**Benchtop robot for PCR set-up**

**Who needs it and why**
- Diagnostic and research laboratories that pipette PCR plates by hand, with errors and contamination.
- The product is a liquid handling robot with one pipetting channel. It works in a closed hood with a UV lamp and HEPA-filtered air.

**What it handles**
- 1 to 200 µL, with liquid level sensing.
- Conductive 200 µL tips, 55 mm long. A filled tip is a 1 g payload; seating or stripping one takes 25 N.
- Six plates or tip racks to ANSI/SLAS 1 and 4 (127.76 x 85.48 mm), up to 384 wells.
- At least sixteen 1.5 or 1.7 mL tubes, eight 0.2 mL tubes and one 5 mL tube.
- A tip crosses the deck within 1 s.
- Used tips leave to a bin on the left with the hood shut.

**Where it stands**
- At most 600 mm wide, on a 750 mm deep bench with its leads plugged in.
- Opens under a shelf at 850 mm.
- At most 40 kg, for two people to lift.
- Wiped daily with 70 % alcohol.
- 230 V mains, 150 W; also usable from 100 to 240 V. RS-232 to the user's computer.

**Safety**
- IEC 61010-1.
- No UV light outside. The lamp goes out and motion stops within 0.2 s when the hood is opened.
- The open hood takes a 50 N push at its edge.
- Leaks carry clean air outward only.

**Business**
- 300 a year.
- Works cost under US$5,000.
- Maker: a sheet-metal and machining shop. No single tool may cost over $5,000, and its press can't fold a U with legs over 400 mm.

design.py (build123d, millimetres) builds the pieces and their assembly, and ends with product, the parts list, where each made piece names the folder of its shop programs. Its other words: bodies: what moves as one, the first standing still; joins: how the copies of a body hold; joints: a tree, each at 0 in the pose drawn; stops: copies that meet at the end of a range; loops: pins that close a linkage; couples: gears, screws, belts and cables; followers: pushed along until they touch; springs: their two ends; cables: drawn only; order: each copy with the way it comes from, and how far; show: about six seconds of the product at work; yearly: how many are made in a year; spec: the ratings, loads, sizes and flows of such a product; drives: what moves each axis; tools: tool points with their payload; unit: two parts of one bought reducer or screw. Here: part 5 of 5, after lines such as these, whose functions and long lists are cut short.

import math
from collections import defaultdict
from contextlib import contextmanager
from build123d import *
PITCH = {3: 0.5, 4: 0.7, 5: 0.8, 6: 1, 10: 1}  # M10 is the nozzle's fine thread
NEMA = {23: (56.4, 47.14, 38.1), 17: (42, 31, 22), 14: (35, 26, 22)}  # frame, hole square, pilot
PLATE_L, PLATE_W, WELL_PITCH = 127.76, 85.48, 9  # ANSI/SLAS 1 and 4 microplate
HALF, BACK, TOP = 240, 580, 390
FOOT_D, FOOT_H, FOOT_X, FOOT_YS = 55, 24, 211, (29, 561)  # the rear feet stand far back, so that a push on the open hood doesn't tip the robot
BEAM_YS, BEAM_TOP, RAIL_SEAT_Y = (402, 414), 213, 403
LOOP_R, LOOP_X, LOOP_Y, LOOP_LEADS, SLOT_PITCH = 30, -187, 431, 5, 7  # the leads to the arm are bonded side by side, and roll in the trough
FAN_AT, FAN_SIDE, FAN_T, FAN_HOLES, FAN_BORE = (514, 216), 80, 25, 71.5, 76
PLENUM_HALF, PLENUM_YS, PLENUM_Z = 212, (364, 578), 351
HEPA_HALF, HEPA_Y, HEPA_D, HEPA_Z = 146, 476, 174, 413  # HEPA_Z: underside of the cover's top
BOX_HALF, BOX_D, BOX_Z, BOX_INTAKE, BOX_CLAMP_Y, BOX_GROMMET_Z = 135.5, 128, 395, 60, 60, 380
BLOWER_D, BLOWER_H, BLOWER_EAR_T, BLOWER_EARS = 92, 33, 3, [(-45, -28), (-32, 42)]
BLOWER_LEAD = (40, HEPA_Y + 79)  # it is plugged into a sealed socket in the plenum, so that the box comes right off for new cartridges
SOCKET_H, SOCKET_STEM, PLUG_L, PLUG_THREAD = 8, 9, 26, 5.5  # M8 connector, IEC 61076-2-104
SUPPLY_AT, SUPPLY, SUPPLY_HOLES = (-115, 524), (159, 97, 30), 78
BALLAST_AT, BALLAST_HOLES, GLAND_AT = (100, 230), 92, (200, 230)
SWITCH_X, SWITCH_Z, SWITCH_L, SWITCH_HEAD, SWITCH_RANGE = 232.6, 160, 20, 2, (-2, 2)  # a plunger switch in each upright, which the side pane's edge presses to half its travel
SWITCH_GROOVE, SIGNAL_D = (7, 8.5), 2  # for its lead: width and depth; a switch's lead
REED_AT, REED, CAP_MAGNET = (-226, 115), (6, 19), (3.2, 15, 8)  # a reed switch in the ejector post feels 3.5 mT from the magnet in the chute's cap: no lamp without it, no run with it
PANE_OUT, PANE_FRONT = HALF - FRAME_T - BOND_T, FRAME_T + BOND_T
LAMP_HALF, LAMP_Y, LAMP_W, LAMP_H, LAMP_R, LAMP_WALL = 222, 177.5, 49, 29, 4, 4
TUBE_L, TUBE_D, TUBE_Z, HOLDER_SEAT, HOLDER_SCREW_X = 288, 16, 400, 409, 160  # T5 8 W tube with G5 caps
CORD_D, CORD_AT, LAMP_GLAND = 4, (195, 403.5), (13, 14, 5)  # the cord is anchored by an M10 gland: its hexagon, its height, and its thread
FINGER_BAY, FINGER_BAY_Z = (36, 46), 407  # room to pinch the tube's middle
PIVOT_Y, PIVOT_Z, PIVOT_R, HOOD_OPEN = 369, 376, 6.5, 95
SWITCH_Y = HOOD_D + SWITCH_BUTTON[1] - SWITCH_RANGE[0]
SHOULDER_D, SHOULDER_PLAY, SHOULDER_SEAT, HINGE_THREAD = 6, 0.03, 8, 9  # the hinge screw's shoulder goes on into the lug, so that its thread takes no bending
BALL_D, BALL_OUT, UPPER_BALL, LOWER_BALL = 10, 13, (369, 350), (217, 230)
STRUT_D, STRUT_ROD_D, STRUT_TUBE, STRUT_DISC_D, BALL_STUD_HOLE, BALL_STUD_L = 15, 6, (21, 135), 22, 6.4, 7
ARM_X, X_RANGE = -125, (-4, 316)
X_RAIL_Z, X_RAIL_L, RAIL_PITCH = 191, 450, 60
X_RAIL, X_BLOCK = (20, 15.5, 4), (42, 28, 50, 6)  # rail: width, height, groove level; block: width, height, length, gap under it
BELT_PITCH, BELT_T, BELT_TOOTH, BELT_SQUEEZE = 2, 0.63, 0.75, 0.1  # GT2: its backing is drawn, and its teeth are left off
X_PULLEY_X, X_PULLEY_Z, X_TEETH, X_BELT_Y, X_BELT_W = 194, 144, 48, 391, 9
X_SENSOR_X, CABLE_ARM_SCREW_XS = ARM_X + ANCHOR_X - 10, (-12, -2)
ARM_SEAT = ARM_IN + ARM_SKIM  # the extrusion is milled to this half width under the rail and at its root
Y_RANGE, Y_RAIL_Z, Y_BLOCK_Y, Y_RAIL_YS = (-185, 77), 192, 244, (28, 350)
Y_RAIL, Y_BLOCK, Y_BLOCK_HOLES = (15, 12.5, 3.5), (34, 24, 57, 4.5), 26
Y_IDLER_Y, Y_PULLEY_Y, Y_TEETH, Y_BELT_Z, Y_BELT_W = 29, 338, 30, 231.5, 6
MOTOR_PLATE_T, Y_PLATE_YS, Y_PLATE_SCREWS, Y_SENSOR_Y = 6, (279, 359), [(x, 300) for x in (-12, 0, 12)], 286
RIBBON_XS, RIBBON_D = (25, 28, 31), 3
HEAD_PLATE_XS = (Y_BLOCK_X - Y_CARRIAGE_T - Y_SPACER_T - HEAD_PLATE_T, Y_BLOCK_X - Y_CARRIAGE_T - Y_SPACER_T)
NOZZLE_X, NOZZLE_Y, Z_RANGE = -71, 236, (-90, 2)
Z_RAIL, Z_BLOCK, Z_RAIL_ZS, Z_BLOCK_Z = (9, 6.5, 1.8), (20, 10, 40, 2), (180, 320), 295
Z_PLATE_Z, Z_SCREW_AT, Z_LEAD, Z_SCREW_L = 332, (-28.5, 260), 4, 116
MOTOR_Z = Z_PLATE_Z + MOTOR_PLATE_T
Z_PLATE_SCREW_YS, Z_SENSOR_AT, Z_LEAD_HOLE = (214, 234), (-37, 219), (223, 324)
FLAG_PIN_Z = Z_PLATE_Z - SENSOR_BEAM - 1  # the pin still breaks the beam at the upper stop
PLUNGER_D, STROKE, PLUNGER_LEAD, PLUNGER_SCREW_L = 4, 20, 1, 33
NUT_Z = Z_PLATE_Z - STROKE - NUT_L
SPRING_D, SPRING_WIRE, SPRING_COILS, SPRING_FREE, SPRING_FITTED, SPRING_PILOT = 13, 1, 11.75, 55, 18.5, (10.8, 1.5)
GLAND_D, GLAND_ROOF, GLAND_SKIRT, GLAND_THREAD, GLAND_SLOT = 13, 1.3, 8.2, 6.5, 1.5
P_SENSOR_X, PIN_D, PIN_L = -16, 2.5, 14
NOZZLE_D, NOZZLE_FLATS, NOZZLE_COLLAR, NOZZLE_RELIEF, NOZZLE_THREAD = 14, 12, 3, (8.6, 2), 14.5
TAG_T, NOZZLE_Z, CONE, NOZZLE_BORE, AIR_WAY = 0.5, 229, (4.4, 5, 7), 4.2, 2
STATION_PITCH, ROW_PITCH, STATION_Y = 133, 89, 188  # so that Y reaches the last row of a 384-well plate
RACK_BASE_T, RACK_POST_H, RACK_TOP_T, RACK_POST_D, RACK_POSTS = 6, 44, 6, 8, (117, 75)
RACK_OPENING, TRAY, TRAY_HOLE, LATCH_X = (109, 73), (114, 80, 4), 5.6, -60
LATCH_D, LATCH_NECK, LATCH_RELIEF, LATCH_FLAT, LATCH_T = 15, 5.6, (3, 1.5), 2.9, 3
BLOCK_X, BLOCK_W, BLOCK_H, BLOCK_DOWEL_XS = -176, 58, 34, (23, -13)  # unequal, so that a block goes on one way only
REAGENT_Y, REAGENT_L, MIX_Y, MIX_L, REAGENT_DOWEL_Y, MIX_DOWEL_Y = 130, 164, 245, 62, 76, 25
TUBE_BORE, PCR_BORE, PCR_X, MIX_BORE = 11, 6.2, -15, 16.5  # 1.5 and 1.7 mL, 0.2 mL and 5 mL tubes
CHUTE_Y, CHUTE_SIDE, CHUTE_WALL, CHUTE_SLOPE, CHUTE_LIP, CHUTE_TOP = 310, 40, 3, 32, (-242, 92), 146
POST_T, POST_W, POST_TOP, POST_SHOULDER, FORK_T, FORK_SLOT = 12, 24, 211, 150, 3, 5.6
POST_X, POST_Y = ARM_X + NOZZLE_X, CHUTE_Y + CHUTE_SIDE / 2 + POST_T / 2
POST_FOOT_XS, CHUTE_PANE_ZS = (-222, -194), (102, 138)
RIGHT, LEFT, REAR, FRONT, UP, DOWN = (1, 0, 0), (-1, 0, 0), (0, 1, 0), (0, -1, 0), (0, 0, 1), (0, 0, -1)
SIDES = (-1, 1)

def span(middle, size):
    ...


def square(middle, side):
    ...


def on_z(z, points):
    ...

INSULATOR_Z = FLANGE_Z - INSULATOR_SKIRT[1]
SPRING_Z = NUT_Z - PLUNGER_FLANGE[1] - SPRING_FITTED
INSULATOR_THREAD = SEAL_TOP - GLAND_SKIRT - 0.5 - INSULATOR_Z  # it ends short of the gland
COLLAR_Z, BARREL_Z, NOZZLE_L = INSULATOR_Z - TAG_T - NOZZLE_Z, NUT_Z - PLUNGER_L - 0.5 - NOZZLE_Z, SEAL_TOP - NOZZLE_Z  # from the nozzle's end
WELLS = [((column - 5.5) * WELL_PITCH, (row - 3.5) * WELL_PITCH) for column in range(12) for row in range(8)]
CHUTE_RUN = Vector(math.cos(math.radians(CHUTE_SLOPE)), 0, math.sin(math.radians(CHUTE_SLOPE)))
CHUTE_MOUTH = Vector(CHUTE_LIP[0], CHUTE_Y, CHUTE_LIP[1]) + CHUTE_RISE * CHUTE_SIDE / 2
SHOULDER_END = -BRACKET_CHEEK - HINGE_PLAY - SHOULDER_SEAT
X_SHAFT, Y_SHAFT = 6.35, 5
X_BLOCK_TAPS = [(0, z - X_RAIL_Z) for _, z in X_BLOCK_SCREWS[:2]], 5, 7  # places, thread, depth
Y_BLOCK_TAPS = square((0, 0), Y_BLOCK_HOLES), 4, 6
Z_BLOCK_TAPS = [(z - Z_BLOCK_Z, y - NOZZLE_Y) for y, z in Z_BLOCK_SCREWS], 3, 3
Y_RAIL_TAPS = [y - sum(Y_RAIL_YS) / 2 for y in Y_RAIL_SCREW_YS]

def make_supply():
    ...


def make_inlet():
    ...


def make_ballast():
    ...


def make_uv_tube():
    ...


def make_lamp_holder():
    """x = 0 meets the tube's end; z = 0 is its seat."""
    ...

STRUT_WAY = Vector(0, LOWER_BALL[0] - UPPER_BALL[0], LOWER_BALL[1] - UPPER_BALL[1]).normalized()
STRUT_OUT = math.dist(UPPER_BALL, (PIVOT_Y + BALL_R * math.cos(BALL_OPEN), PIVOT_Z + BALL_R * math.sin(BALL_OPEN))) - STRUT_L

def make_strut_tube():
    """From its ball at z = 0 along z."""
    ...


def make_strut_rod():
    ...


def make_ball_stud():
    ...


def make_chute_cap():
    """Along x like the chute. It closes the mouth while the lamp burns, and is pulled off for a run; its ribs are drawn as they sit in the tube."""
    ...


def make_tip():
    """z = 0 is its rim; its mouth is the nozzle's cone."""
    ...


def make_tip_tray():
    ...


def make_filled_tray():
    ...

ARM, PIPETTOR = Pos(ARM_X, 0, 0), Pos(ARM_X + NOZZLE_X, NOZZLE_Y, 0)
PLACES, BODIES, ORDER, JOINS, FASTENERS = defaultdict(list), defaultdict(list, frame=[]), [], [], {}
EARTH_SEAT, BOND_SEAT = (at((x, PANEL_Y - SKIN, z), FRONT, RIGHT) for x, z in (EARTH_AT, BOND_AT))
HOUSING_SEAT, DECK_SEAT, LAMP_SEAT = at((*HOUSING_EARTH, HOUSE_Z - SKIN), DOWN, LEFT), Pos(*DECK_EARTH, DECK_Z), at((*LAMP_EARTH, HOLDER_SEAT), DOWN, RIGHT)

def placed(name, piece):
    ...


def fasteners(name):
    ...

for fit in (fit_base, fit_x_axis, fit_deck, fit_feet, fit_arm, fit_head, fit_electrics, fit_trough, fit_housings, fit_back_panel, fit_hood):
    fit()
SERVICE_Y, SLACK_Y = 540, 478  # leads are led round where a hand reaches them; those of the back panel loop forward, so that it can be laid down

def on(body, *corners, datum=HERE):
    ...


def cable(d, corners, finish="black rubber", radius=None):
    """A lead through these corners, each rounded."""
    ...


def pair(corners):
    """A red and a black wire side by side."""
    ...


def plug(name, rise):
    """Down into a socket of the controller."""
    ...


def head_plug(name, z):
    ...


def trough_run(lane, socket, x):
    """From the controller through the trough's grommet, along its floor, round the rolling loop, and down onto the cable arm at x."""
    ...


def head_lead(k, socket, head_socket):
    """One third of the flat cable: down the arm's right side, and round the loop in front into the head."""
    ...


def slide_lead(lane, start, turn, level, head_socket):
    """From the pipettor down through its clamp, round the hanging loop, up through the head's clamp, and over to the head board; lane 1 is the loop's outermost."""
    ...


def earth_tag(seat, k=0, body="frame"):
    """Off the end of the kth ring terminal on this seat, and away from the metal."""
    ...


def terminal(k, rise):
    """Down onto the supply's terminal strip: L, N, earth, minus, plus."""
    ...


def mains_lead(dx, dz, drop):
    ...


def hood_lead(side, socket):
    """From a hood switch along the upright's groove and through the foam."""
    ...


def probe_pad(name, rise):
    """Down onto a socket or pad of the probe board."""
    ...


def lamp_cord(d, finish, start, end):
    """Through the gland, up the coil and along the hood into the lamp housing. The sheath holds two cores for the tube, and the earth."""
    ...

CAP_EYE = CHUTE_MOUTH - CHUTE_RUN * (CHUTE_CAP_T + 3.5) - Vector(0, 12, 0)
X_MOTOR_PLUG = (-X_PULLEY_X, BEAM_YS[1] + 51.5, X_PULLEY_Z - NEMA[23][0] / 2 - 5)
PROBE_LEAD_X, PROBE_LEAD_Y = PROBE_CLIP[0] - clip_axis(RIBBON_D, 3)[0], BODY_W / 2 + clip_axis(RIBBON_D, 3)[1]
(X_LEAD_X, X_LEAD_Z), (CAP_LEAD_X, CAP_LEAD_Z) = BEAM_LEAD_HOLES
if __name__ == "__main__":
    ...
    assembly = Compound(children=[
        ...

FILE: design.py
        *placed("Power supply", make_supply()),  # Power supply
        *placed("Mains inlet", make_inlet()),  # Mains inlet
        *placed("Ballast", make_ballast()),  # Ballast
        *placed("UV tube", make_uv_tube()),  # UV tube
        *placed("Lamp holder", make_lamp_holder()),  # Lamp holder
        *placed("Strut tube", make_strut_tube()),  # Strut tube
        *placed("Strut rod", make_strut_rod()),  # Strut rod
        *placed("Ball stud", make_ball_stud()),  # Ball stud
        *placed("Chute cap", make_chute_cap()),  # Chute cap
        *placed("Tip", make_tip()),  # Tip
        *placed("Tip tray", make_tip_tray()),  # Tip tray
        *placed("Filled tip tray", make_filled_tray()),  # Filled tip tray
        *fasteners("Button screw M3x4"),  # Button screw M3x4
        *fasteners("Button screw M3x5"),  # Button screw M3x5
        *fasteners("Button screw M3x6"),  # Button screw M3x6
        *fasteners("Button screw M3x8"),  # Button screw M3x8
        *fasteners("Button screw M3x10"),  # Button screw M3x10
        *fasteners("Button screw M3x12"),  # Button screw M3x12
        *fasteners("Button screw M3x14"),  # Button screw M3x14
        *fasteners("Button screw M4x6"),  # Button screw M4x6
        *fasteners("Button screw M4x8"),  # Button screw M4x8
        *fasteners("Button screw M4x10"),  # Button screw M4x10
        *fasteners("Button screw M4x12"),  # Button screw M4x12
        *fasteners("Button screw M5x8"),  # Button screw M5x8
        *fasteners("Cap screw M3x8"),  # Cap screw M3x8
        *fasteners("Cap screw M3x10"),  # Cap screw M3x10
        *fasteners("Cap screw M3x14"),  # Cap screw M3x14
        *fasteners("Cap screw M3x16"),  # Cap screw M3x16
        *fasteners("Cap screw M4x12"),  # Cap screw M4x12
        *fasteners("Cap screw M4x16"),  # Cap screw M4x16
        *fasteners("Cap screw M4x20"),  # Cap screw M4x20
        *fasteners("Cap screw M5x12"),  # Cap screw M5x12
        *fasteners("Cap screw M5x16"),  # Cap screw M5x16
        *fasteners("Cap screw M5x20"),  # Cap screw M5x20
        *fasteners("Cap screw M5x25"),  # Cap screw M5x25
        *fasteners("Cap screw M5x40"),  # Cap screw M5x40
        *fasteners("Cap screw M6x20"),  # Cap screw M6x20
        *fasteners("Countersunk screw M3x8"),  # Countersunk screw M3x8
        *fasteners("Countersunk screw M3x10"),  # Countersunk screw M3x10
        *fasteners("Countersunk screw M3x12"),  # Countersunk screw M3x12
        *fasteners("Countersunk screw M4x14"),  # Countersunk screw M4x14
        *fasteners("Countersunk screw M4x25"),  # Countersunk screw M4x25
        *fasteners("Countersunk screw M4x40"),  # Countersunk screw M4x40
        *fasteners("Countersunk screw M5x20"),  # Countersunk screw M5x20
        *fasteners("Pan screw M4x10"),  # Pan screw M4x10
        *fasteners("Pan screw M4x12"),  # Pan screw M4x12
        *fasteners("Set screw M3x5"),  # Set screw M3x5
    ])


# ================================================================ product
AL6061, AL6063, AL5052, STEEL, STAINLESS, ACETAL = "aluminium 6061-T6", "aluminium 6063-T6", "aluminium 5052-H32", "steel DC01", "stainless steel 303", "acetal (POM)"
WHITE, BLACK, BRIGHT, TINTED = "#eceef0 paint", "#161618 paint", "aluminium", "#9c9d94 clear"
BLACK_ANODISED, GOLD_ANODISED = "#1c1c1e anodised", "#c8a040 anodised"


def made(name, material, finish, folder=None, **words):
    return {name: {"folder": folder or name.lower().replace(" ", "_"), "material": material, "finish": finish, **words}}


def bought(name, what, finish=None, grams=None, threads=(), **words):
    return {name: {"bought": what, **{key: value for key, value in (("finish", finish), ("grams", grams), ("threads", list(threads))) if value}, **words}}


def thread(d, start, way, length, male=False, pitch=None):
    return {"male": male, "d": d, "pitch": pitch or PITCH[d], "from": list(start), "to": [a + length * b for a, b in zip(start, way)]}


def block_threads(size, points, d, depth):
    return [thread(d, p, DOWN, depth) for p in on_z(size[1], points)]


def motor_threads(frame):
    return [thread(3, p, DOWN, 4.5) for p in on_z(0, square((0, 0), NEMA[frame][1]))]


def hinge(name, on_body, point, axis, **words):
    return {"name": name, "type": "hinge", "on": on_body, "moves": name, "at": list(point), "axis": list(axis), **words}


def slide(name, on_body, moves, point, axis, limits, **words):
    return {"name": name, "type": "slide", "on": on_body, "moves": moves, "at": list(point), "axis": list(axis), "range": list(limits), **words}


def reach(x, y):
    """The axes' values that put the nozzle over this place of the deck."""
    return {"X": x - ARM_X - NOZZLE_X, "Y": y - NOZZLE_Y}


X_MOTOR, Y_MOTOR = "stepper motor NEMA 23 x 56, 1.8 deg, 1.5 A, 0.9 N m", "stepper motor NEMA 17 x 34, 1.8 deg, 1 A, 0.28 N m"
Z_MOTOR = "NEMA 14 x 34 stepper, 0.8 A, 0.18 N m, with lead screw 6 x 4 and anti-backlash nut"
PLUNGER_MOTOR = "stepper motor NEMA 17 x 34, 1 A, 0.28 N m, with M6 x 1 spindle"
X_GUIDE, Y_GUIDE, Z_GUIDE = "linear guide EG20", "linear guide EG15", "miniature linear guide MGN9"
STRUT, FAN_FILTER = "gas strut 15/6, 150 N, oil-damped extension, with M6 ball joints", "fan filter unit 80 mm"
HOOD_SWITCH, GLAZING = "plunger switch M6 x 20, button 10, closes after 1 of its 4 travel, 0.5 N, 24 V 0.1 A, with lead", "black polyurethane glazing adhesive for acrylic, with primer"
NOZZLE_AT = (ARM_X + NOZZLE_X, NOZZLE_Y)
LATCH_THREAD = thread(4, (0, 0, -LATCH_RELIEF[1]), DOWN, RACK_TOP_T - LATCH_RELIEF[1], True)
STRUTS = [(side + " strut", s * (HALF + BALL_OUT), k + 1) for k, (s, side) in enumerate(zip(SIDES, ("left", "right")))]
SWITCHES = [(side + " switch", s * SWITCH_X, [f"Switch plunger-{k + 1}", f"{side.capitalize()} pane-1"]) for k, (s, side) in enumerate(zip(SIDES, ("left", "right")))]

product = {
    "name": "Benchtop liquid handling robot",
    "yearly": 300,
    "pieces": {
        **made("Deck", AL6061, WHITE),
        **made("Front skirt", AL5052, WHITE),
        **made("Rear skirt", AL5052, WHITE),
        **made("Foot post", AL6061, WHITE),
        **made("Beam", AL6061, WHITE),
        **made("Left upright", AL6061, WHITE),
        **made("Right upright", AL6061, WHITE),
        **made("Sill", AL6061, BLACK_ANODISED),
        **made("Trough", STEEL, BLACK),
        **made("Housing", STEEL, WHITE),
        **made("Electrics tray", "galvanised steel DX51D", "zinc steel"),  # left bare, so that the supply's case earths it
        **made("Back panel", STEEL, WHITE),
        **made("Plenum", STEEL, BLACK),
        **made("Baffle", STEEL, BLACK),
        **made("Plenum bar", AL6061, BRIGHT),
        **made("Filter cover", STEEL, WHITE),
        **made("Filter clamp", STEEL, WHITE),
        **made("Blower box", STEEL, BLACK),
        **made("Filter pillar", AL6061, BRIGHT),
        **made("Filter gasket", "foam", "dark grey foam"),
        **made("Hinge stay", AL6061, BLACK_ANODISED),
        **made("Left hinge bracket", AL6061, BLACK_ANODISED),
        **made("Right hinge bracket", AL6061, BLACK_ANODISED),
        **made("Hinge lug", AL6061, BLACK_ANODISED),
        **made("Hood frame", AL5052, BLACK),
        **made("Corner post", AL5052, BLACK),
        **made("Front pane", "acrylic", TINTED),
        **made("Left pane", "acrylic", TINTED),
        **made("Right pane", "acrylic", TINTED),
        **made("Top pane", "acrylic", TINTED),
        **made("Rear angle", AL6063, BLACK_ANODISED),
        **made("Lamp housing", AL6061, BLACK),
        **made("Reflector", AL5052, BRIGHT),
        **made("Strut bush", STAINLESS, "stainless steel"),
        **made("Strut washer", STAINLESS, "stainless steel"),
        **made("X carriage", AL6061, BLACK_ANODISED),
        **made("Belt anchor", AL6061, BLACK_ANODISED),
        **made("Belt clamp", AL6061, BRIGHT),
        **made("X idler", AL6061, BLACK_ANODISED),
        **made("Y idler", AL6061, BLACK_ANODISED),
        **made("Idler spacer", AL6061, BRIGHT),
        **made("X flag", STEEL, BLACK),
        **made("Cable arm", STEEL, BLACK),
        **made("Arm tube", AL6063, WHITE),
        **made("Arm cap", AL6061, WHITE),
        **made("Y motor plate", AL6061, BRIGHT),
        **made("Y carriage", AL6061, BRIGHT),
        **made("Y spacer", AL6061, BRIGHT),
        **made("Head plate", AL6061, BRIGHT),
        **made("Z motor plate", AL6061, BRIGHT),
        **made("Z slide", AL6061, BRIGHT),
        **made("Shelf", AL5052, BRIGHT),
        **made("Y flag", STEEL, BLACK),
        **made("Head cover", AL5052, WHITE),
        **made("Controller board", "FR4", "green plastic"),
        **made("Head board", "FR4", "green plastic"),
        **made("Probe board", "FR4", "green plastic"),
        **made("Pipettor body", AL6061, BRIGHT),
        **made("Pipettor motor plate", AL6061, BRIGHT),
        **made("Plunger nut", ACETAL, "white plastic"),
        **made("Plunger", STAINLESS, "stainless steel"),
        **made("Seal gland", ACETAL, "white plastic", threads=[thread(10, (0, 0, -GLAND_SKIRT), UP, GLAND_THREAD)]),
        **made("Plunger spring", "spring steel", "steel"),
        **made("Insulator", ACETAL, "black plastic", threads=[thread(10, (0, 0, 0), UP, INSULATOR_THREAD)]),
        **made("Nozzle", STAINLESS, "stainless steel", threads=[thread(10, (0, 0, COLLAR_Z + NOZZLE_RELIEF[1]), UP, NOZZLE_THREAD, True)]),
        **made("Middle rail", AL6061, BLACK_ANODISED),
        **made("Side rail", AL6061, BLACK_ANODISED),
        **made("Gold rack base", AL6061, GOLD_ANODISED, "rack_base"),
        **made("Black rack base", AL6061, BLACK_ANODISED, "rack_base"),
        **made("Gold rack post", AL6061, GOLD_ANODISED, "rack_post"),
        **made("Black rack post", AL6061, BLACK_ANODISED, "rack_post"),
        **made("Gold rack top", AL6061, GOLD_ANODISED, "rack_top", threads=[thread(4, (LATCH_X, 0, 0), UP, RACK_TOP_T)]),
        **made("Black rack top", AL6061, BLACK_ANODISED, "rack_top", threads=[thread(4, (LATCH_X, 0, 0), UP, RACK_TOP_T)]),
        **made("Gold tray latch", AL6061, GOLD_ANODISED, "tray_latch", threads=[LATCH_THREAD]),
        **made("Black tray latch", AL6061, BLACK_ANODISED, "tray_latch", threads=[LATCH_THREAD]),
        **made("Reagent block", AL6061, BLACK_ANODISED),
        **made("Mix block", AL6061, BLACK_ANODISED),
        **made("Chute", AL6063, BLACK),
        **made("Ejector post", AL6061, BLACK_ANODISED),
        **made("Ejector fork", "stainless steel 304", "stainless steel"),
        **made("Chute pane", "acrylic", TINTED),
        **made("Plenum rib", STEEL, BLACK),
        **{name: {"bought": f"{standard} M{d}x{length}", "finish": "stainless steel"} for name, (standard, d, length) in FASTENERS.items()},
        **bought("Nut M4", "ISO4032 M4"), **bought("Nut M10", "ISO4032 M10"), **bought("Dome nut M5", "DIN1587 M5"),
        **bought("Thin nut M6", "ISO4035 M6"), **bought("Thin nut M8", "ISO4035 M8x1"),
        **bought("Lock nut M3", "ISO10511 M3"), **bought("Lock nut M4", "ISO10511 M4"), **bought("Lock nut M5", "ISO7040 M5"),
        **bought("Spacer", "spacer 4.3 x 8 x 3", BRIGHT, 0.3), **bought("Plenum tape", "self-adhesive EPDM foam tape 6 x 3", "dark grey foam", 3, material="foam"),
        **bought("Trough seal", "self-adhesive EPDM foam tape 16 x 6", "dark grey foam", 10, material="foam"),
        **bought("End seal", "self-adhesive EPDM foam tape 4 x 4", "dark grey foam", 0.1, material="foam"),
        **bought("Notch seal", "self-adhesive soft EPDM foam strip 5 x 3, 4 kPa", "black rubber", 0.4, material="foam"),
        **bought("Chute seal", GLAZING, "black rubber", 1, material="rubber"),
        **bought("Front bond", GLAZING, "black rubber", 12, material="rubber"), **bought("Side bond", GLAZING, "black rubber", 7, material="rubber"),
        **bought("Board spacer", "nylon spacer 3.2 x 6 x 3", "white plastic", material="PA6"),
        **bought("Grooved pin", f"grooved pin ISO 8740 {PIN_D} x {PIN_L}", "stainless steel", 0.5), **bought("Beam bush", "rubber cable bush 2 x 8 x 12", "black rubber", material="rubber"),
        **bought("Washer M5", "ISO7089 M5"), **bought("Wide washer M5", "washer ISO 7093 5.3 x 15", "zinc steel", 1.5), **bought("Nylon washer M4", "NYLON M4"),
        **bought("Clinch nut M3", "CLINCH M3"), **bought("Clinch nut M4", "CLINCH M4"), **bought("Earth stud", "STUD M4x12"),
        **bought("Standoff M3x6", "STANDOFF M3x6"), **bought("Standoff M3x10", "STANDOFF M3x10"),
        **bought("Earth terminal", "ring terminal M4", "brass", 0.4), **bought("Probe tag", "solder tag M10", "brass", 0.5),
        **bought("Toothed washer", "toothed lock washer DIN 6798 A 4.3", "zinc steel"), **bought("Lead bush", "nylon cable bush 3 x 4.5 x 8", "white plastic", material="PA6"),
        **bought("Dowel 5x16", "ISO2338 5x16"), **bought("Dowel 5x12", "ISO2338 5x12"), **bought("Pin", f"ISO2338 {PIN_D}x{PIN_L}"),
        **bought("Dowel 5x22", "ISO2338 5x22"), **bought("Dowel 4x20", "ISO2338 4x20"), **bought("Diamond pin", "diamond dowel pin 5 m6 x 12, hardened and ground", "steel", 1.7),
        **bought("Diamond pin 4x20", "diamond dowel pin 4 m6 x 20, head g6, hardened and ground", "steel", 1.6),
        **bought("Coiled pin", "coiled spring pin ISO 8750 4 x 40", "blackened steel", 2.5), **bought("Tapping screw", "TAPPING 2.9x13"),
        **bought("Hood bumper", "FOOT 8x1"), **bought("Buffer", "FOOT 10x3"),
        **bought("Stop pad", "self-adhesive polyurethane buffer 18 x 10 x 3, 70 Shore A", "black rubber", 0.6, material="rubber"),
        **bought("Bearing 625 inner", "BEARING 625"), **bought("Bearing 625 outer", "BEARING 625"),
        **bought("Bearing 695 inner", "BEARING 695"), **bought("Bearing 695 outer", "BEARING 695"),
        **bought("Plunger seal", "ORING 4x1.5", material="rubber FKM"),
        **bought("Thin grommet", "airtight grommet 9 x 3 for 1.2 sheet", "black rubber", 0.5, material="rubber"),
        **bought("Edge grommet", "oval membrane grommet 44 x 12 for five cables", "black rubber", 2.5, material="rubber"),
        **bought("Cord gland", "GLAND M12", "black plastic"),
        **bought("Lamp gland", "cable gland M10 x 1.5 with strain relief, for cords of 3 to 6", "black plastic", 2.5, [thread(10, (0, 0, 0), DOWN, LAMP_GLAND[2], True, 1.5)]),
        **bought("Blower socket", "panel socket M8, 3 poles, 60 V 3 A, IP67, with lead", "chrome", 6,
                 [thread(8, (0, 0, 0), DOWN, SOCKET_STEM, True, 1), thread(8, (0, 0, SOCKET_H), DOWN, PLUG_THREAD + 0.5, pitch=1)]),
        **bought("Blower plug", "screw-locked plug M8, 3 poles, 60 V 3 A", "black plastic", 5, [thread(8, (0, 0, 0), DOWN, PLUG_THREAD, True, 1)]),
        **bought("Gland nut", "lock nut M12 x 1.5 for a cable gland", "black plastic", 1, [thread(12, (0, 0, 0), UP, 5, pitch=1.5)]),
        **bought("Cap magnet", "ring magnet NdFeB N42 15 x 3.2 x 8", "chrome", 10),
        **bought("Foot", "levelling foot 55 with M10 stem", "black plastic", 105, [thread(10, (0, 0, FOOT_H + 6), UP, 31, True, 1.5)]),
        **bought("Knob", "knurled thumb screw M4 x 10", "black plastic", 2.5, [thread(4, (0, 0, 0), DOWN, 10, True)]),
        **bought("Hinge screw", "shoulder screw 6 x 16 - M5", "stainless steel", 7, [thread(5, (0, 0, SHOULDER_END), DOWN, HINGE_THREAD, True)]),
        **bought("Hinge bush", "plain bush 6 x 8 x 6", "bronze", 1, material="sintered bronze"),
        **bought("X rail", X_GUIDE + " rail EGR20R x 450", "blackened steel", 940),
        **bought("X block", X_GUIDE + " ball block EGH20SA", "steel", 150, block_threads(X_BLOCK, *X_BLOCK_TAPS)),
        **bought("Y rail", Y_GUIDE + " rail EGR15T x 322", "steel", 400, [thread(5, (x, 0, 0), UP, 7) for x in Y_RAIL_TAPS]),
        **bought("Y block", Y_GUIDE + " ball block EGH15CA", "steel", 150, block_threads(Y_BLOCK, *Y_BLOCK_TAPS)),
        **bought("Z rail", Z_GUIDE + " rail MGNR9 x 140", "steel", 53),
        **bought("Z block", Z_GUIDE + " ball block MGN9H", "steel", 26, block_threads(Z_BLOCK, *Z_BLOCK_TAPS)),
        **bought("X motor", X_MOTOR, "blackened steel", 500), **bought("X rotor", X_MOTOR, "steel", 200),
        **bought("Y motor", Y_MOTOR, "blackened steel", 165, motor_threads(17)), **bought("Y rotor", Y_MOTOR, "steel", 55),
        **bought("Z motor", Z_MOTOR, "blackened steel", 130, motor_threads(14)), **bought("Z screw", Z_MOTOR, "stainless steel", 62),
        **bought("Z nut", Z_MOTOR, "black plastic", 3),
        **bought("Plunger motor", PLUNGER_MOTOR, "blackened steel", 165, motor_threads(17)),
        **bought("Plunger screw", PLUNGER_MOTOR, "stainless steel", 60, [thread(6, (0, 0, 2), UP, PLUNGER_SCREW_L - 2, True)]),
        **bought("X pulley", "timing pulley GT2 48 teeth, bore 6.35", BRIGHT, 26, [thread(3, (X_SHAFT / 2, 0, -X_BELT_W / 2 - 5.5), RIGHT, 8 - X_SHAFT / 2)]),
        **bought("Y pulley", "timing pulley GT2 30 teeth, bore 5", BRIGHT, 10, [thread(3, (Y_SHAFT / 2, 0, -Y_BELT_W / 2 - 5.5), RIGHT, 8 - Y_SHAFT / 2)]),
        **bought("X belt", "timing belt GT2 872 x 9", "black rubber", 11, material="rubber CR"), **bought("Y belt", "timing belt GT2 678 x 6", "black rubber", 6, material="rubber CR"),
        **bought("Home switch", "slotted optical switch 5 V 20 mA with leads", "black plastic", 2),
        **bought("Hood switch", HOOD_SWITCH, "stainless steel", 4, [thread(6, (0, 0, -SWITCH_HEAD), DOWN, SWITCH_L, True)]), **bought("Switch plunger", HOOD_SWITCH, "stainless steel", 1.4),
        **bought("Cap switch", "reed switch 24 V 0.5 A, 20 to 25 AT, in a barrel 6 x 19, with lead", "black plastic", 2),
        **bought("Loop clamp", "flat cable clamp 16 x 3, two screws", "black plastic", 1.5), **bought("Lead clamp", "flat cable clamp 10 x 3, two countersunk screws", "black plastic", 1),
        **bought("Ribbon clip", "flat cable clip, screw mount", "black plastic", 1), **bought("Cord clip", "P-clip for a cord of 4", "black plastic", 0.5),
        **bought("Lead clip", "P-clip for a cord of 3", "black plastic", 0.3),
        **bought("Fan", "fan 80 x 25, 24 V 2 W", "black plastic", 75),
        **bought("Fan guard", FAN_FILTER, "black plastic", 12), **bought("Fan retainer", FAN_FILTER, "black plastic", 10),
        **bought("Fan mat", FAN_FILTER, "#5a4632 felt", 2, material="foam"),
        **bought("Blower", "radial blower 97 x 33, 24 V 10 W", "black plastic", 180),
        **bought("HEPA cartridge", "HEPA filter cartridge H13, 123 x 124.5 x 40, with flange", "white plastic", 160),
        **bought("Power supply", "enclosed power supply 100-240 V to 24 V 6.5 A 150 W", BRIGHT, 480, [thread(3, (x, 0, 0), UP, 3.5) for x in span(0, SUPPLY_HOLES)]),
        **bought("Mains inlet", "IEC C14 inlet 250 V 4 A with filter, two T4A fuses and two-pole switch", "black plastic", 85),
        **bought("Ballast", "electronic ballast 24 V for an 8 W tube", "white plastic", 70),
        **bought("UV tube", "germicidal lamp T5 8 W, G5 caps", "clear", 26, material="glass"), **bought("Lamp holder", "lamp holder G5, clip type", "white plastic", 4),
        **bought("Strut tube", STRUT, "black paint", 75), **bought("Strut rod", STRUT, "blackened steel", 35),
        **bought("Ball stud", STRUT, "zinc steel", 9, [thread(6, (0, 0, 0), DOWN, BALL_STUD_L, True)]),
        **bought("Chute cap", "ribbed square tube plug 40 x 3 with pull tab", "black plastic", 11, material="LDPE"),
        **bought("Tip", "conductive pipette tip 200 uL", "black plastic", 0.4, material="PP"),
        **bought("Tip tray", "tray for 96 pipette tips", "#d8d8dc plastic", 22, material="PP"),
        **bought("Filled tip tray", "tray of clear pipette tips", "#c9bfe6 plastic", 55, material="PP"),
    },
    "bodies": dict(BODIES),
    "joins": JOINS,
    "joints": [
        slide("X", "frame", "arm", (ARM_X, RAIL_SEAT_Y, X_RAIL_Z), RIGHT, X_RANGE),
        slide("Y", "arm", "head", (ARM_X + ARM_SEAT, Y_BLOCK_Y, Y_RAIL_Z), REAR, Y_RANGE),
        slide("Z", "head", "slide", (ARM_X + HEAD_PLATE_XS[0], NOZZLE_Y, Z_BLOCK_Z), UP, Z_RANGE),
        slide("plunger", "slide", "plunger", (*NOZZLE_AT, NUT_Z), UP, (0, STROKE)),
        hinge("x pulley", "frame", (-X_PULLEY_X, X_BELT_Y, X_PULLEY_Z), REAR),
        hinge("x idler", "frame", (X_PULLEY_X, X_BELT_Y, X_PULLEY_Z), REAR),
        hinge("y pulley", "arm", (ARM_X, Y_PULLEY_Y, Y_BELT_Z), DOWN),
        hinge("y idler", "arm", (ARM_X, Y_IDLER_Y, Y_BELT_Z), DOWN),
        hinge("z screw", "head", (ARM_X + Z_SCREW_AT[0], Z_SCREW_AT[1], MOTOR_Z), UP),
        hinge("plunger screw", "slide", (*NOZZLE_AT, MOTOR_Z), UP),
        hinge("hood", "frame", (0, PIVOT_Y, PIVOT_Z), LEFT, range=[0, HOOD_OPEN], holds_by=["Strut tube-2", "Strut rod-2"]),
        slide("chute cap", "frame", "chute cap", CHUTE_MOUTH, -CHUTE_RUN, (0, 14), loose=True),
        *[hinge(name, "frame", (x, *UPPER_BALL), LEFT) for name, x, _ in STRUTS],
        *[slide(name + " rod", name, name + " rod", (x, *UPPER_BALL), STRUT_WAY, (-8, STRUT_OUT)) for name, x, _ in STRUTS],
        *[slide(name, "frame", name, (x, SWITCH_Y, SWITCH_Z), FRONT, SWITCH_RANGE) for name, x, _ in SWITCHES],
    ],
    "loops": [{"between": [name + " rod", "hood"], "at": [x, *LOWER_BALL], "axis": list(LEFT)} for name, x, _ in STRUTS],
    "followers": [{"joint": name, "between": met, "toward": 1} for name, _, met in SWITCHES],
    "springs": [{"copy": "Plunger spring-1", "from": ["slide", [*NOZZLE_AT, SPRING_Z]], "to": ["plunger", [*NOZZLE_AT, SPRING_Z + SPRING_FITTED]]}],
    "stops": [{"joint": joint, "at": value, "between": met} for joint, value, met in (
        ("X", X_RANGE[0], ["X block-2", "Buffer-1"]), ("X", X_RANGE[1], ["X block-1", "Buffer-2"]),
        ("Y", Y_RANGE[0], ["Y block-1", "Buffer-4"]), ("Y", Y_RANGE[1], ["Y block-1", "Buffer-3"]),
        ("Z", Z_RANGE[0], ["Z slide-1", "Dowel 5x22-1"]), ("Z", Z_RANGE[1], ["Z slide-1", "Z motor plate-1"]),
        ("plunger", 0, ["Plunger nut-1", "Pipettor body-1"]), ("plunger", STROKE, ["Plunger nut-1", "Pipettor motor plate-1"]),
        ("hood", 0, ["Front pane-1", "Hood bumper-2"]), ("hood", HOOD_OPEN, ["Hinge lug-1", "Stop pad-1"]), ("hood", HOOD_OPEN, ["Hinge lug-2", "Stop pad-2"]))],
    "couples": [
        {"follows": "x pulley", "drive": "X", "ratio": 360 / (X_TEETH * BELT_PITCH), "between": ["X pulley-1", "Belt clamp-1"], "belt": "X belt-1"},
        {"follows": "x idler", "drive": "x pulley", "between": ["X idler-1", "X pulley-1"], "belt": "X belt-1"},
        {"follows": "y pulley", "drive": "Y", "ratio": 360 / (Y_TEETH * BELT_PITCH), "between": ["Y pulley-1", "Belt clamp-2"], "belt": "Y belt-1"},
        {"follows": "y idler", "drive": "y pulley", "between": ["Y idler-1", "Y pulley-1"], "belt": "Y belt-1"},
        {"follows": "z screw", "drive": "Z", "ratio": -360 / Z_LEAD, "between": ["Z screw-1", "Z nut-1"], "unit": True},
        {"follows": "plunger screw", "drive": "plunger", "ratio": -360 / PLUNGER_LEAD, "between": ["Plunger screw-1", "Plunger nut-1"]},
    ],
    "drives": [
        {"joint": "X", "by": ["X motor-1", "X rotor-1"], "rated": 39, "peak": 58, "speed": 400},
        {"joint": "Y", "by": ["Y motor-1", "Y rotor-1"], "rated": 20, "peak": 29, "speed": 400},
        {"joint": "Z", "by": ["Z motor-1", "Z screw-1"], "rated": 50, "peak": 110, "speed": 80},
        {"joint": "plunger", "by": ["Plunger motor-1", "Plunger screw-1"], "rated": 50, "peak": 150, "speed": 12},
    ],
    "tools": [{"on": "Nozzle-1", "at": [*NOZZLE_AT, NOZZLE_Z], "payload_kg": 0.001}],
    # Supply rails
    #   100-240 V, 4 A: inlet with two-pole switch, two fuses and filter, to the power supply; earth to a stud of its own in the back panel.
    #   A second stud bonds supply, housing, deck and lamp housing. The 24 V minus is earthed at the supply, so that the deck is the level sensor's other electrode.
    #   24 V, 6.5 A: power supply to the controller, which splits it over five fuses:
    #     3.15 A for the four drivers; 1 A for the fan (0.1 A) and the blower (0.4 A, switched by a transistor); 0.25 A for the hood's and the cap's switches;
    #     1 A for the ballast (0.45 A), through two relays in series and a transistor; 0.5 A for the converter.
    #   5 V, 1 A: that converter, for processor, serial port, home switches and level sensor.
    # Loads and inputs
    #   X motor 1.5 A, Y motor 1 A: a DRV8825 driver (2.2 A peak) each, by a four-core lead; Y through the trough.
    #   Z motor 0.8 A, plunger motor 1 A: a driver each, through trough, flat cable and head board.
    #   X and Y home switches: processor inputs, by their own leads. Z and plunger home switches, probe board: by a three-core lead each to the head board, and through the flat cable.
    #   The leads that cross the Z joint are of a high-flex kind, and plugged at the boards.
    #   Hood switches, by a lead each: the left one feeds the first relay's coil, the right one the second's through the cap's switch. The processor reads all three, and both contacts.
    #   The axes have no brakes or encoders, and the robot has no stop button: the hood is its stop. When either hood switch opens, the processor has 0.15 s
    #   to ramp down before a gate cuts the step pulses; the drivers keep their holding current, so a run can go on from where it stood.
    "cables": [
        cable(2.4, mains_lead(-7, -14, 150) + terminal(0, 30), "brown rubber"),
        cable(2.4, mains_lead(0, -14, 144) + terminal(1, 22), "blue rubber"),
        cable(2.4, mains_lead(7, -14, 156) + on("frame", (-30, 545, 156)) + earth_tag(EARTH_SEAT)[::-1], "green rubber"),
        cable(2.4, earth_tag(BOND_SEAT) + on("frame", (-88, SLACK_Y, 200), (-62, SLACK_Y, 160)) + terminal(2, 24), "green rubber"),
        cable(2.4, earth_tag(BOND_SEAT, 1) + on("frame", (-110, 490, 235), (-85, 490, 262)) + earth_tag(HOUSING_SEAT)[::-1], "green rubber"),
        cable(2.4, earth_tag(BOND_SEAT, 2) + on("frame", (-140, 545, 200), (-140, 500, 200), (-110, SERVICE_Y, 150), (-78, 440, 128)) + earth_tag(DECK_SEAT)[::-1], "green rubber"),
        lamp_cord(1.6, "green rubber", earth_tag(BOND_SEAT, 3) + on("frame", (-90, 550, 176), (-55, 550, 258), (150, 548, 258)), earth_tag(LAMP_SEAT, body="hood")[::-1]),
        cable(1.6, terminal(2, 10)[::-1] + terminal(3, 10), "green rubber"),
        cable(2.4, terminal(3, 16)[::-1] + plug("Supply", 26)),
        cable(2.4, terminal(4, 22)[::-1] + plug("Supply", 34), "red rubber"),
        cable(3.5, on("frame", X_MOTOR_PLUG, (*X_MOTOR_PLUG[:2], 96), (10, X_MOTOR_PLUG[1], 96), (26, X_MOTOR_PLUG[1], 128)) + plug("X motor", 28)),
        cable(SIGNAL_D, on("frame", (X_SENSOR_X + 3.2, 398, X_PULLEY_Z - 4), (X_LEAD_X, 398, X_PULLEY_Z - 4), (X_LEAD_X, 398, X_LEAD_Z + 14), (X_LEAD_X, 386, X_LEAD_Z),
                           (X_LEAD_X, 455, X_LEAD_Z), (0, 470, X_LEAD_Z), (15, SERVICE_Y, 135)) + plug("X home", 30)),
        hood_lead(-1, "Left hood"), hood_lead(1, "Right hood"),
        cable(SIGNAL_D, on("frame", (REED_AT[0], POST_Y - POST_T / 2 + REED[1], REED_AT[1]), (REED_AT[0], 357, REED_AT[1]), (CAP_LEAD_X, 374, REED_AT[1]), (CAP_LEAD_X, 392, CAP_LEAD_Z),
                           (CAP_LEAD_X, 450, CAP_LEAD_Z), (0, 450, CAP_LEAD_Z), (20, 460, 142)) + plug("Cap", 42)),
        *pair(on("frame", (HALF - 20, FAN_AT[0], FAN_AT[1] - FAN_SIDE / 2), (HALF - 20, FAN_AT[0], 150), (205, SERVICE_Y + 15, 145)) + plug("Fan", 36)),
        cable(3, on("frame", (0, HEPA_Y + BLOWER_D / 2, BOX_GROMMET_Z), (0, BLOWER_LEAD[1], BOX_GROMMET_Z), (16, BLOWER_LEAD[1], 404), (*BLOWER_LEAD, 404), (*BLOWER_LEAD, PLENUM_Z + SOCKET_H + PLUG_L))),

        cable(3, on("frame", (*BLOWER_LEAD, PLENUM_Z - SOCKET_STEM), (*BLOWER_LEAD, 275), (150, 520, 240)) + plug("Blower", 60)),
        *pair(on("frame", (BALLAST_AT[0] + 40, 565, BALLAST_AT[1] - 14), (165, 565, BALLAST_AT[1] - 14), (165, SLACK_Y, 190)) + plug("Ballast", 50)),
        lamp_cord(CORD_D, "black rubber", on("frame", (BALLAST_AT[0] + 40, 565, BALLAST_AT[1] + 10), (165, 565, BALLAST_AT[1] + 6)), on("hood", (TUBE_L / 2 + 10, LAMP_Y, TUBE_Z))),
        cable(1.6, on("hood", (TUBE_L / 2 + 10, LAMP_Y + 6, TUBE_Z), (TUBE_L / 2 + 26, LAMP_Y + 6, TUBE_Z), (TUBE_L / 2 + 26, LAMP_Y + 18, FINGER_BAY_Z),
                      (-TUBE_L / 2 - 26, LAMP_Y + 18, FINGER_BAY_Z), (-TUBE_L / 2 - 26, LAMP_Y, TUBE_Z), (-TUBE_L / 2 - 10, LAMP_Y, TUBE_Z)), "white rubber"),
        cable(RIBBON_D, trough_run(0, "Y home", 9) + on("arm", (9, 385, 245), (17, 367, 248.5), (28, 358, 249), (28, 340, 254), (28, Y_SENSOR_Y + 22, 257), (4, Y_SENSOR_Y + 22, 257),
                                                        (4, Y_SENSOR_Y + 3.2, 257), datum=ARM), radius=LOOP_R),
        cable(RIBBON_D, trough_run(1, "Y motor", 16) + on("arm", (16, 385, 245), (23.5, 366, 246), (23.5, Y_PULLEY_Y, 246), (23.5, Y_PULLEY_Y, 277), datum=ARM), radius=LOOP_R),
        head_lead(0, "Head", "Logic in"), head_lead(1, "Z motor", "Z in"), head_lead(2, "Plunger motor", "Plunger in"),
        cable(3, on("head", (Z_SCREW_AT[0] + NEMA[14][0] / 2 + 5, Z_SCREW_AT[1], 367.5), (6, Z_SCREW_AT[1], 367.5), (4, 234, 345), (2, 234, 322), datum=ARM) + head_plug("Z motor", 322)),
        cable(2, on("head", (Z_SENSOR_AT[0] + 3.2, *Z_LEAD_HOLE), datum=ARM) + head_plug("Z home", Z_LEAD_HOLE[1])),
        slide_lead(1, on("slide", (-5, 26, 367.5), (-5, 31, 367.5), datum=PIPETTOR), -6, 327, "Plunger motor"),
        slide_lead(0, on("slide", (P_SENSOR_X, 6.3, FLAG_PIN_Z), (P_SENSOR_X, 26, FLAG_PIN_Z), (3, 26, FLAG_PIN_Z), (3, 26, 352), datum=PIPETTOR), -3, 320, "Plunger home"),
        slide_lead(-1, probe_pad("Lead", 11)[::-1] + on("slide", (-23, -27.6, 283), (-23, PROBE_LEAD_Y, 277), (PROBE_LEAD_X, PROBE_LEAD_Y, 277), (PROBE_LEAD_X, PROBE_LEAD_Y, 306),
                                                        (PROBE_LEAD_X + 2, 33, 318), (PROBE_LEAD_X + 2, 33, 352), datum=PIPETTOR), 15, 324, "Probe"),
        cable(1.2, on("slide", (0, -14, INSULATOR_Z - TAG_T / 2), (0, -22, INSULATOR_Z - TAG_T / 2), datum=PIPETTOR) + probe_pad("Nozzle", 5.4), "white rubber"),
        cable(2, on("chute cap", CAP_EYE) + on("frame", (CAP_EYE.X - 2, CAP_EYE.Y + 2, 55), (-246, POST_Y + 1, 55), (-246, POST_Y + 1, CHUTE_PANE_ZS[1]), (-PANE_OUT - 1.7, POST_Y + 1, CHUTE_PANE_ZS[1])), "steel", 20),  # the cap's bead chain
    ],
    "order": ORDER,
    "show": [
        # To the farthest well of the stations, and back to draw 200 uL of master mix
        {"move": reach(STATION_PITCH / 2 + WELLS[-1][0], STATION_Y - ROW_PITCH + WELLS[0][1]), "seconds": 0.9}, {"move": reach(BLOCK_X, MIX_Y), "seconds": 0.9},
        {"move": {"Z": -82}, "seconds": 0.5}, {"move": {"plunger": 16}, "seconds": 0.5}, {"move": {"Z": 0}, "seconds": 0.4},
        # Into a 0.2 mL place of the reagent block
        {"move": reach(BLOCK_X + PCR_X, REAGENT_Y + WELL_PITCH / 2), "seconds": 0.4},
        {"move": {"Z": -72}, "seconds": 0.4}, {"move": {"plunger": 0}, "seconds": 0.5}, {"move": {"Z": 0}, "seconds": 0.4},
        # Under the fork from the front, and up until the tip's collar meets it
        {"move": reach(POST_X, CHUTE_Y - 20), "seconds": 0.4}, {"move": {"Z": -26.2}, "seconds": 0.2}, {"move": reach(POST_X, CHUTE_Y), "seconds": 0.2},
        {"move": {"Z": POST_TOP - NOZZLE_Z - CONE[2] - 0.2}, "seconds": 0.2}, {"move": {"hood": HOOD_OPEN}, "seconds": 1.1},
    ],
    "spec": {"grams": 33700,
             "size": [None, None, TOP + LAMP_H], "volts": 230, "watts": 150,
             "loads": [{"on": name, "newtons": 25, "way": list(UP)} for name in ("Nozzle-1", "Ejector fork-1")]},  # seating a tip, and stripping it
}
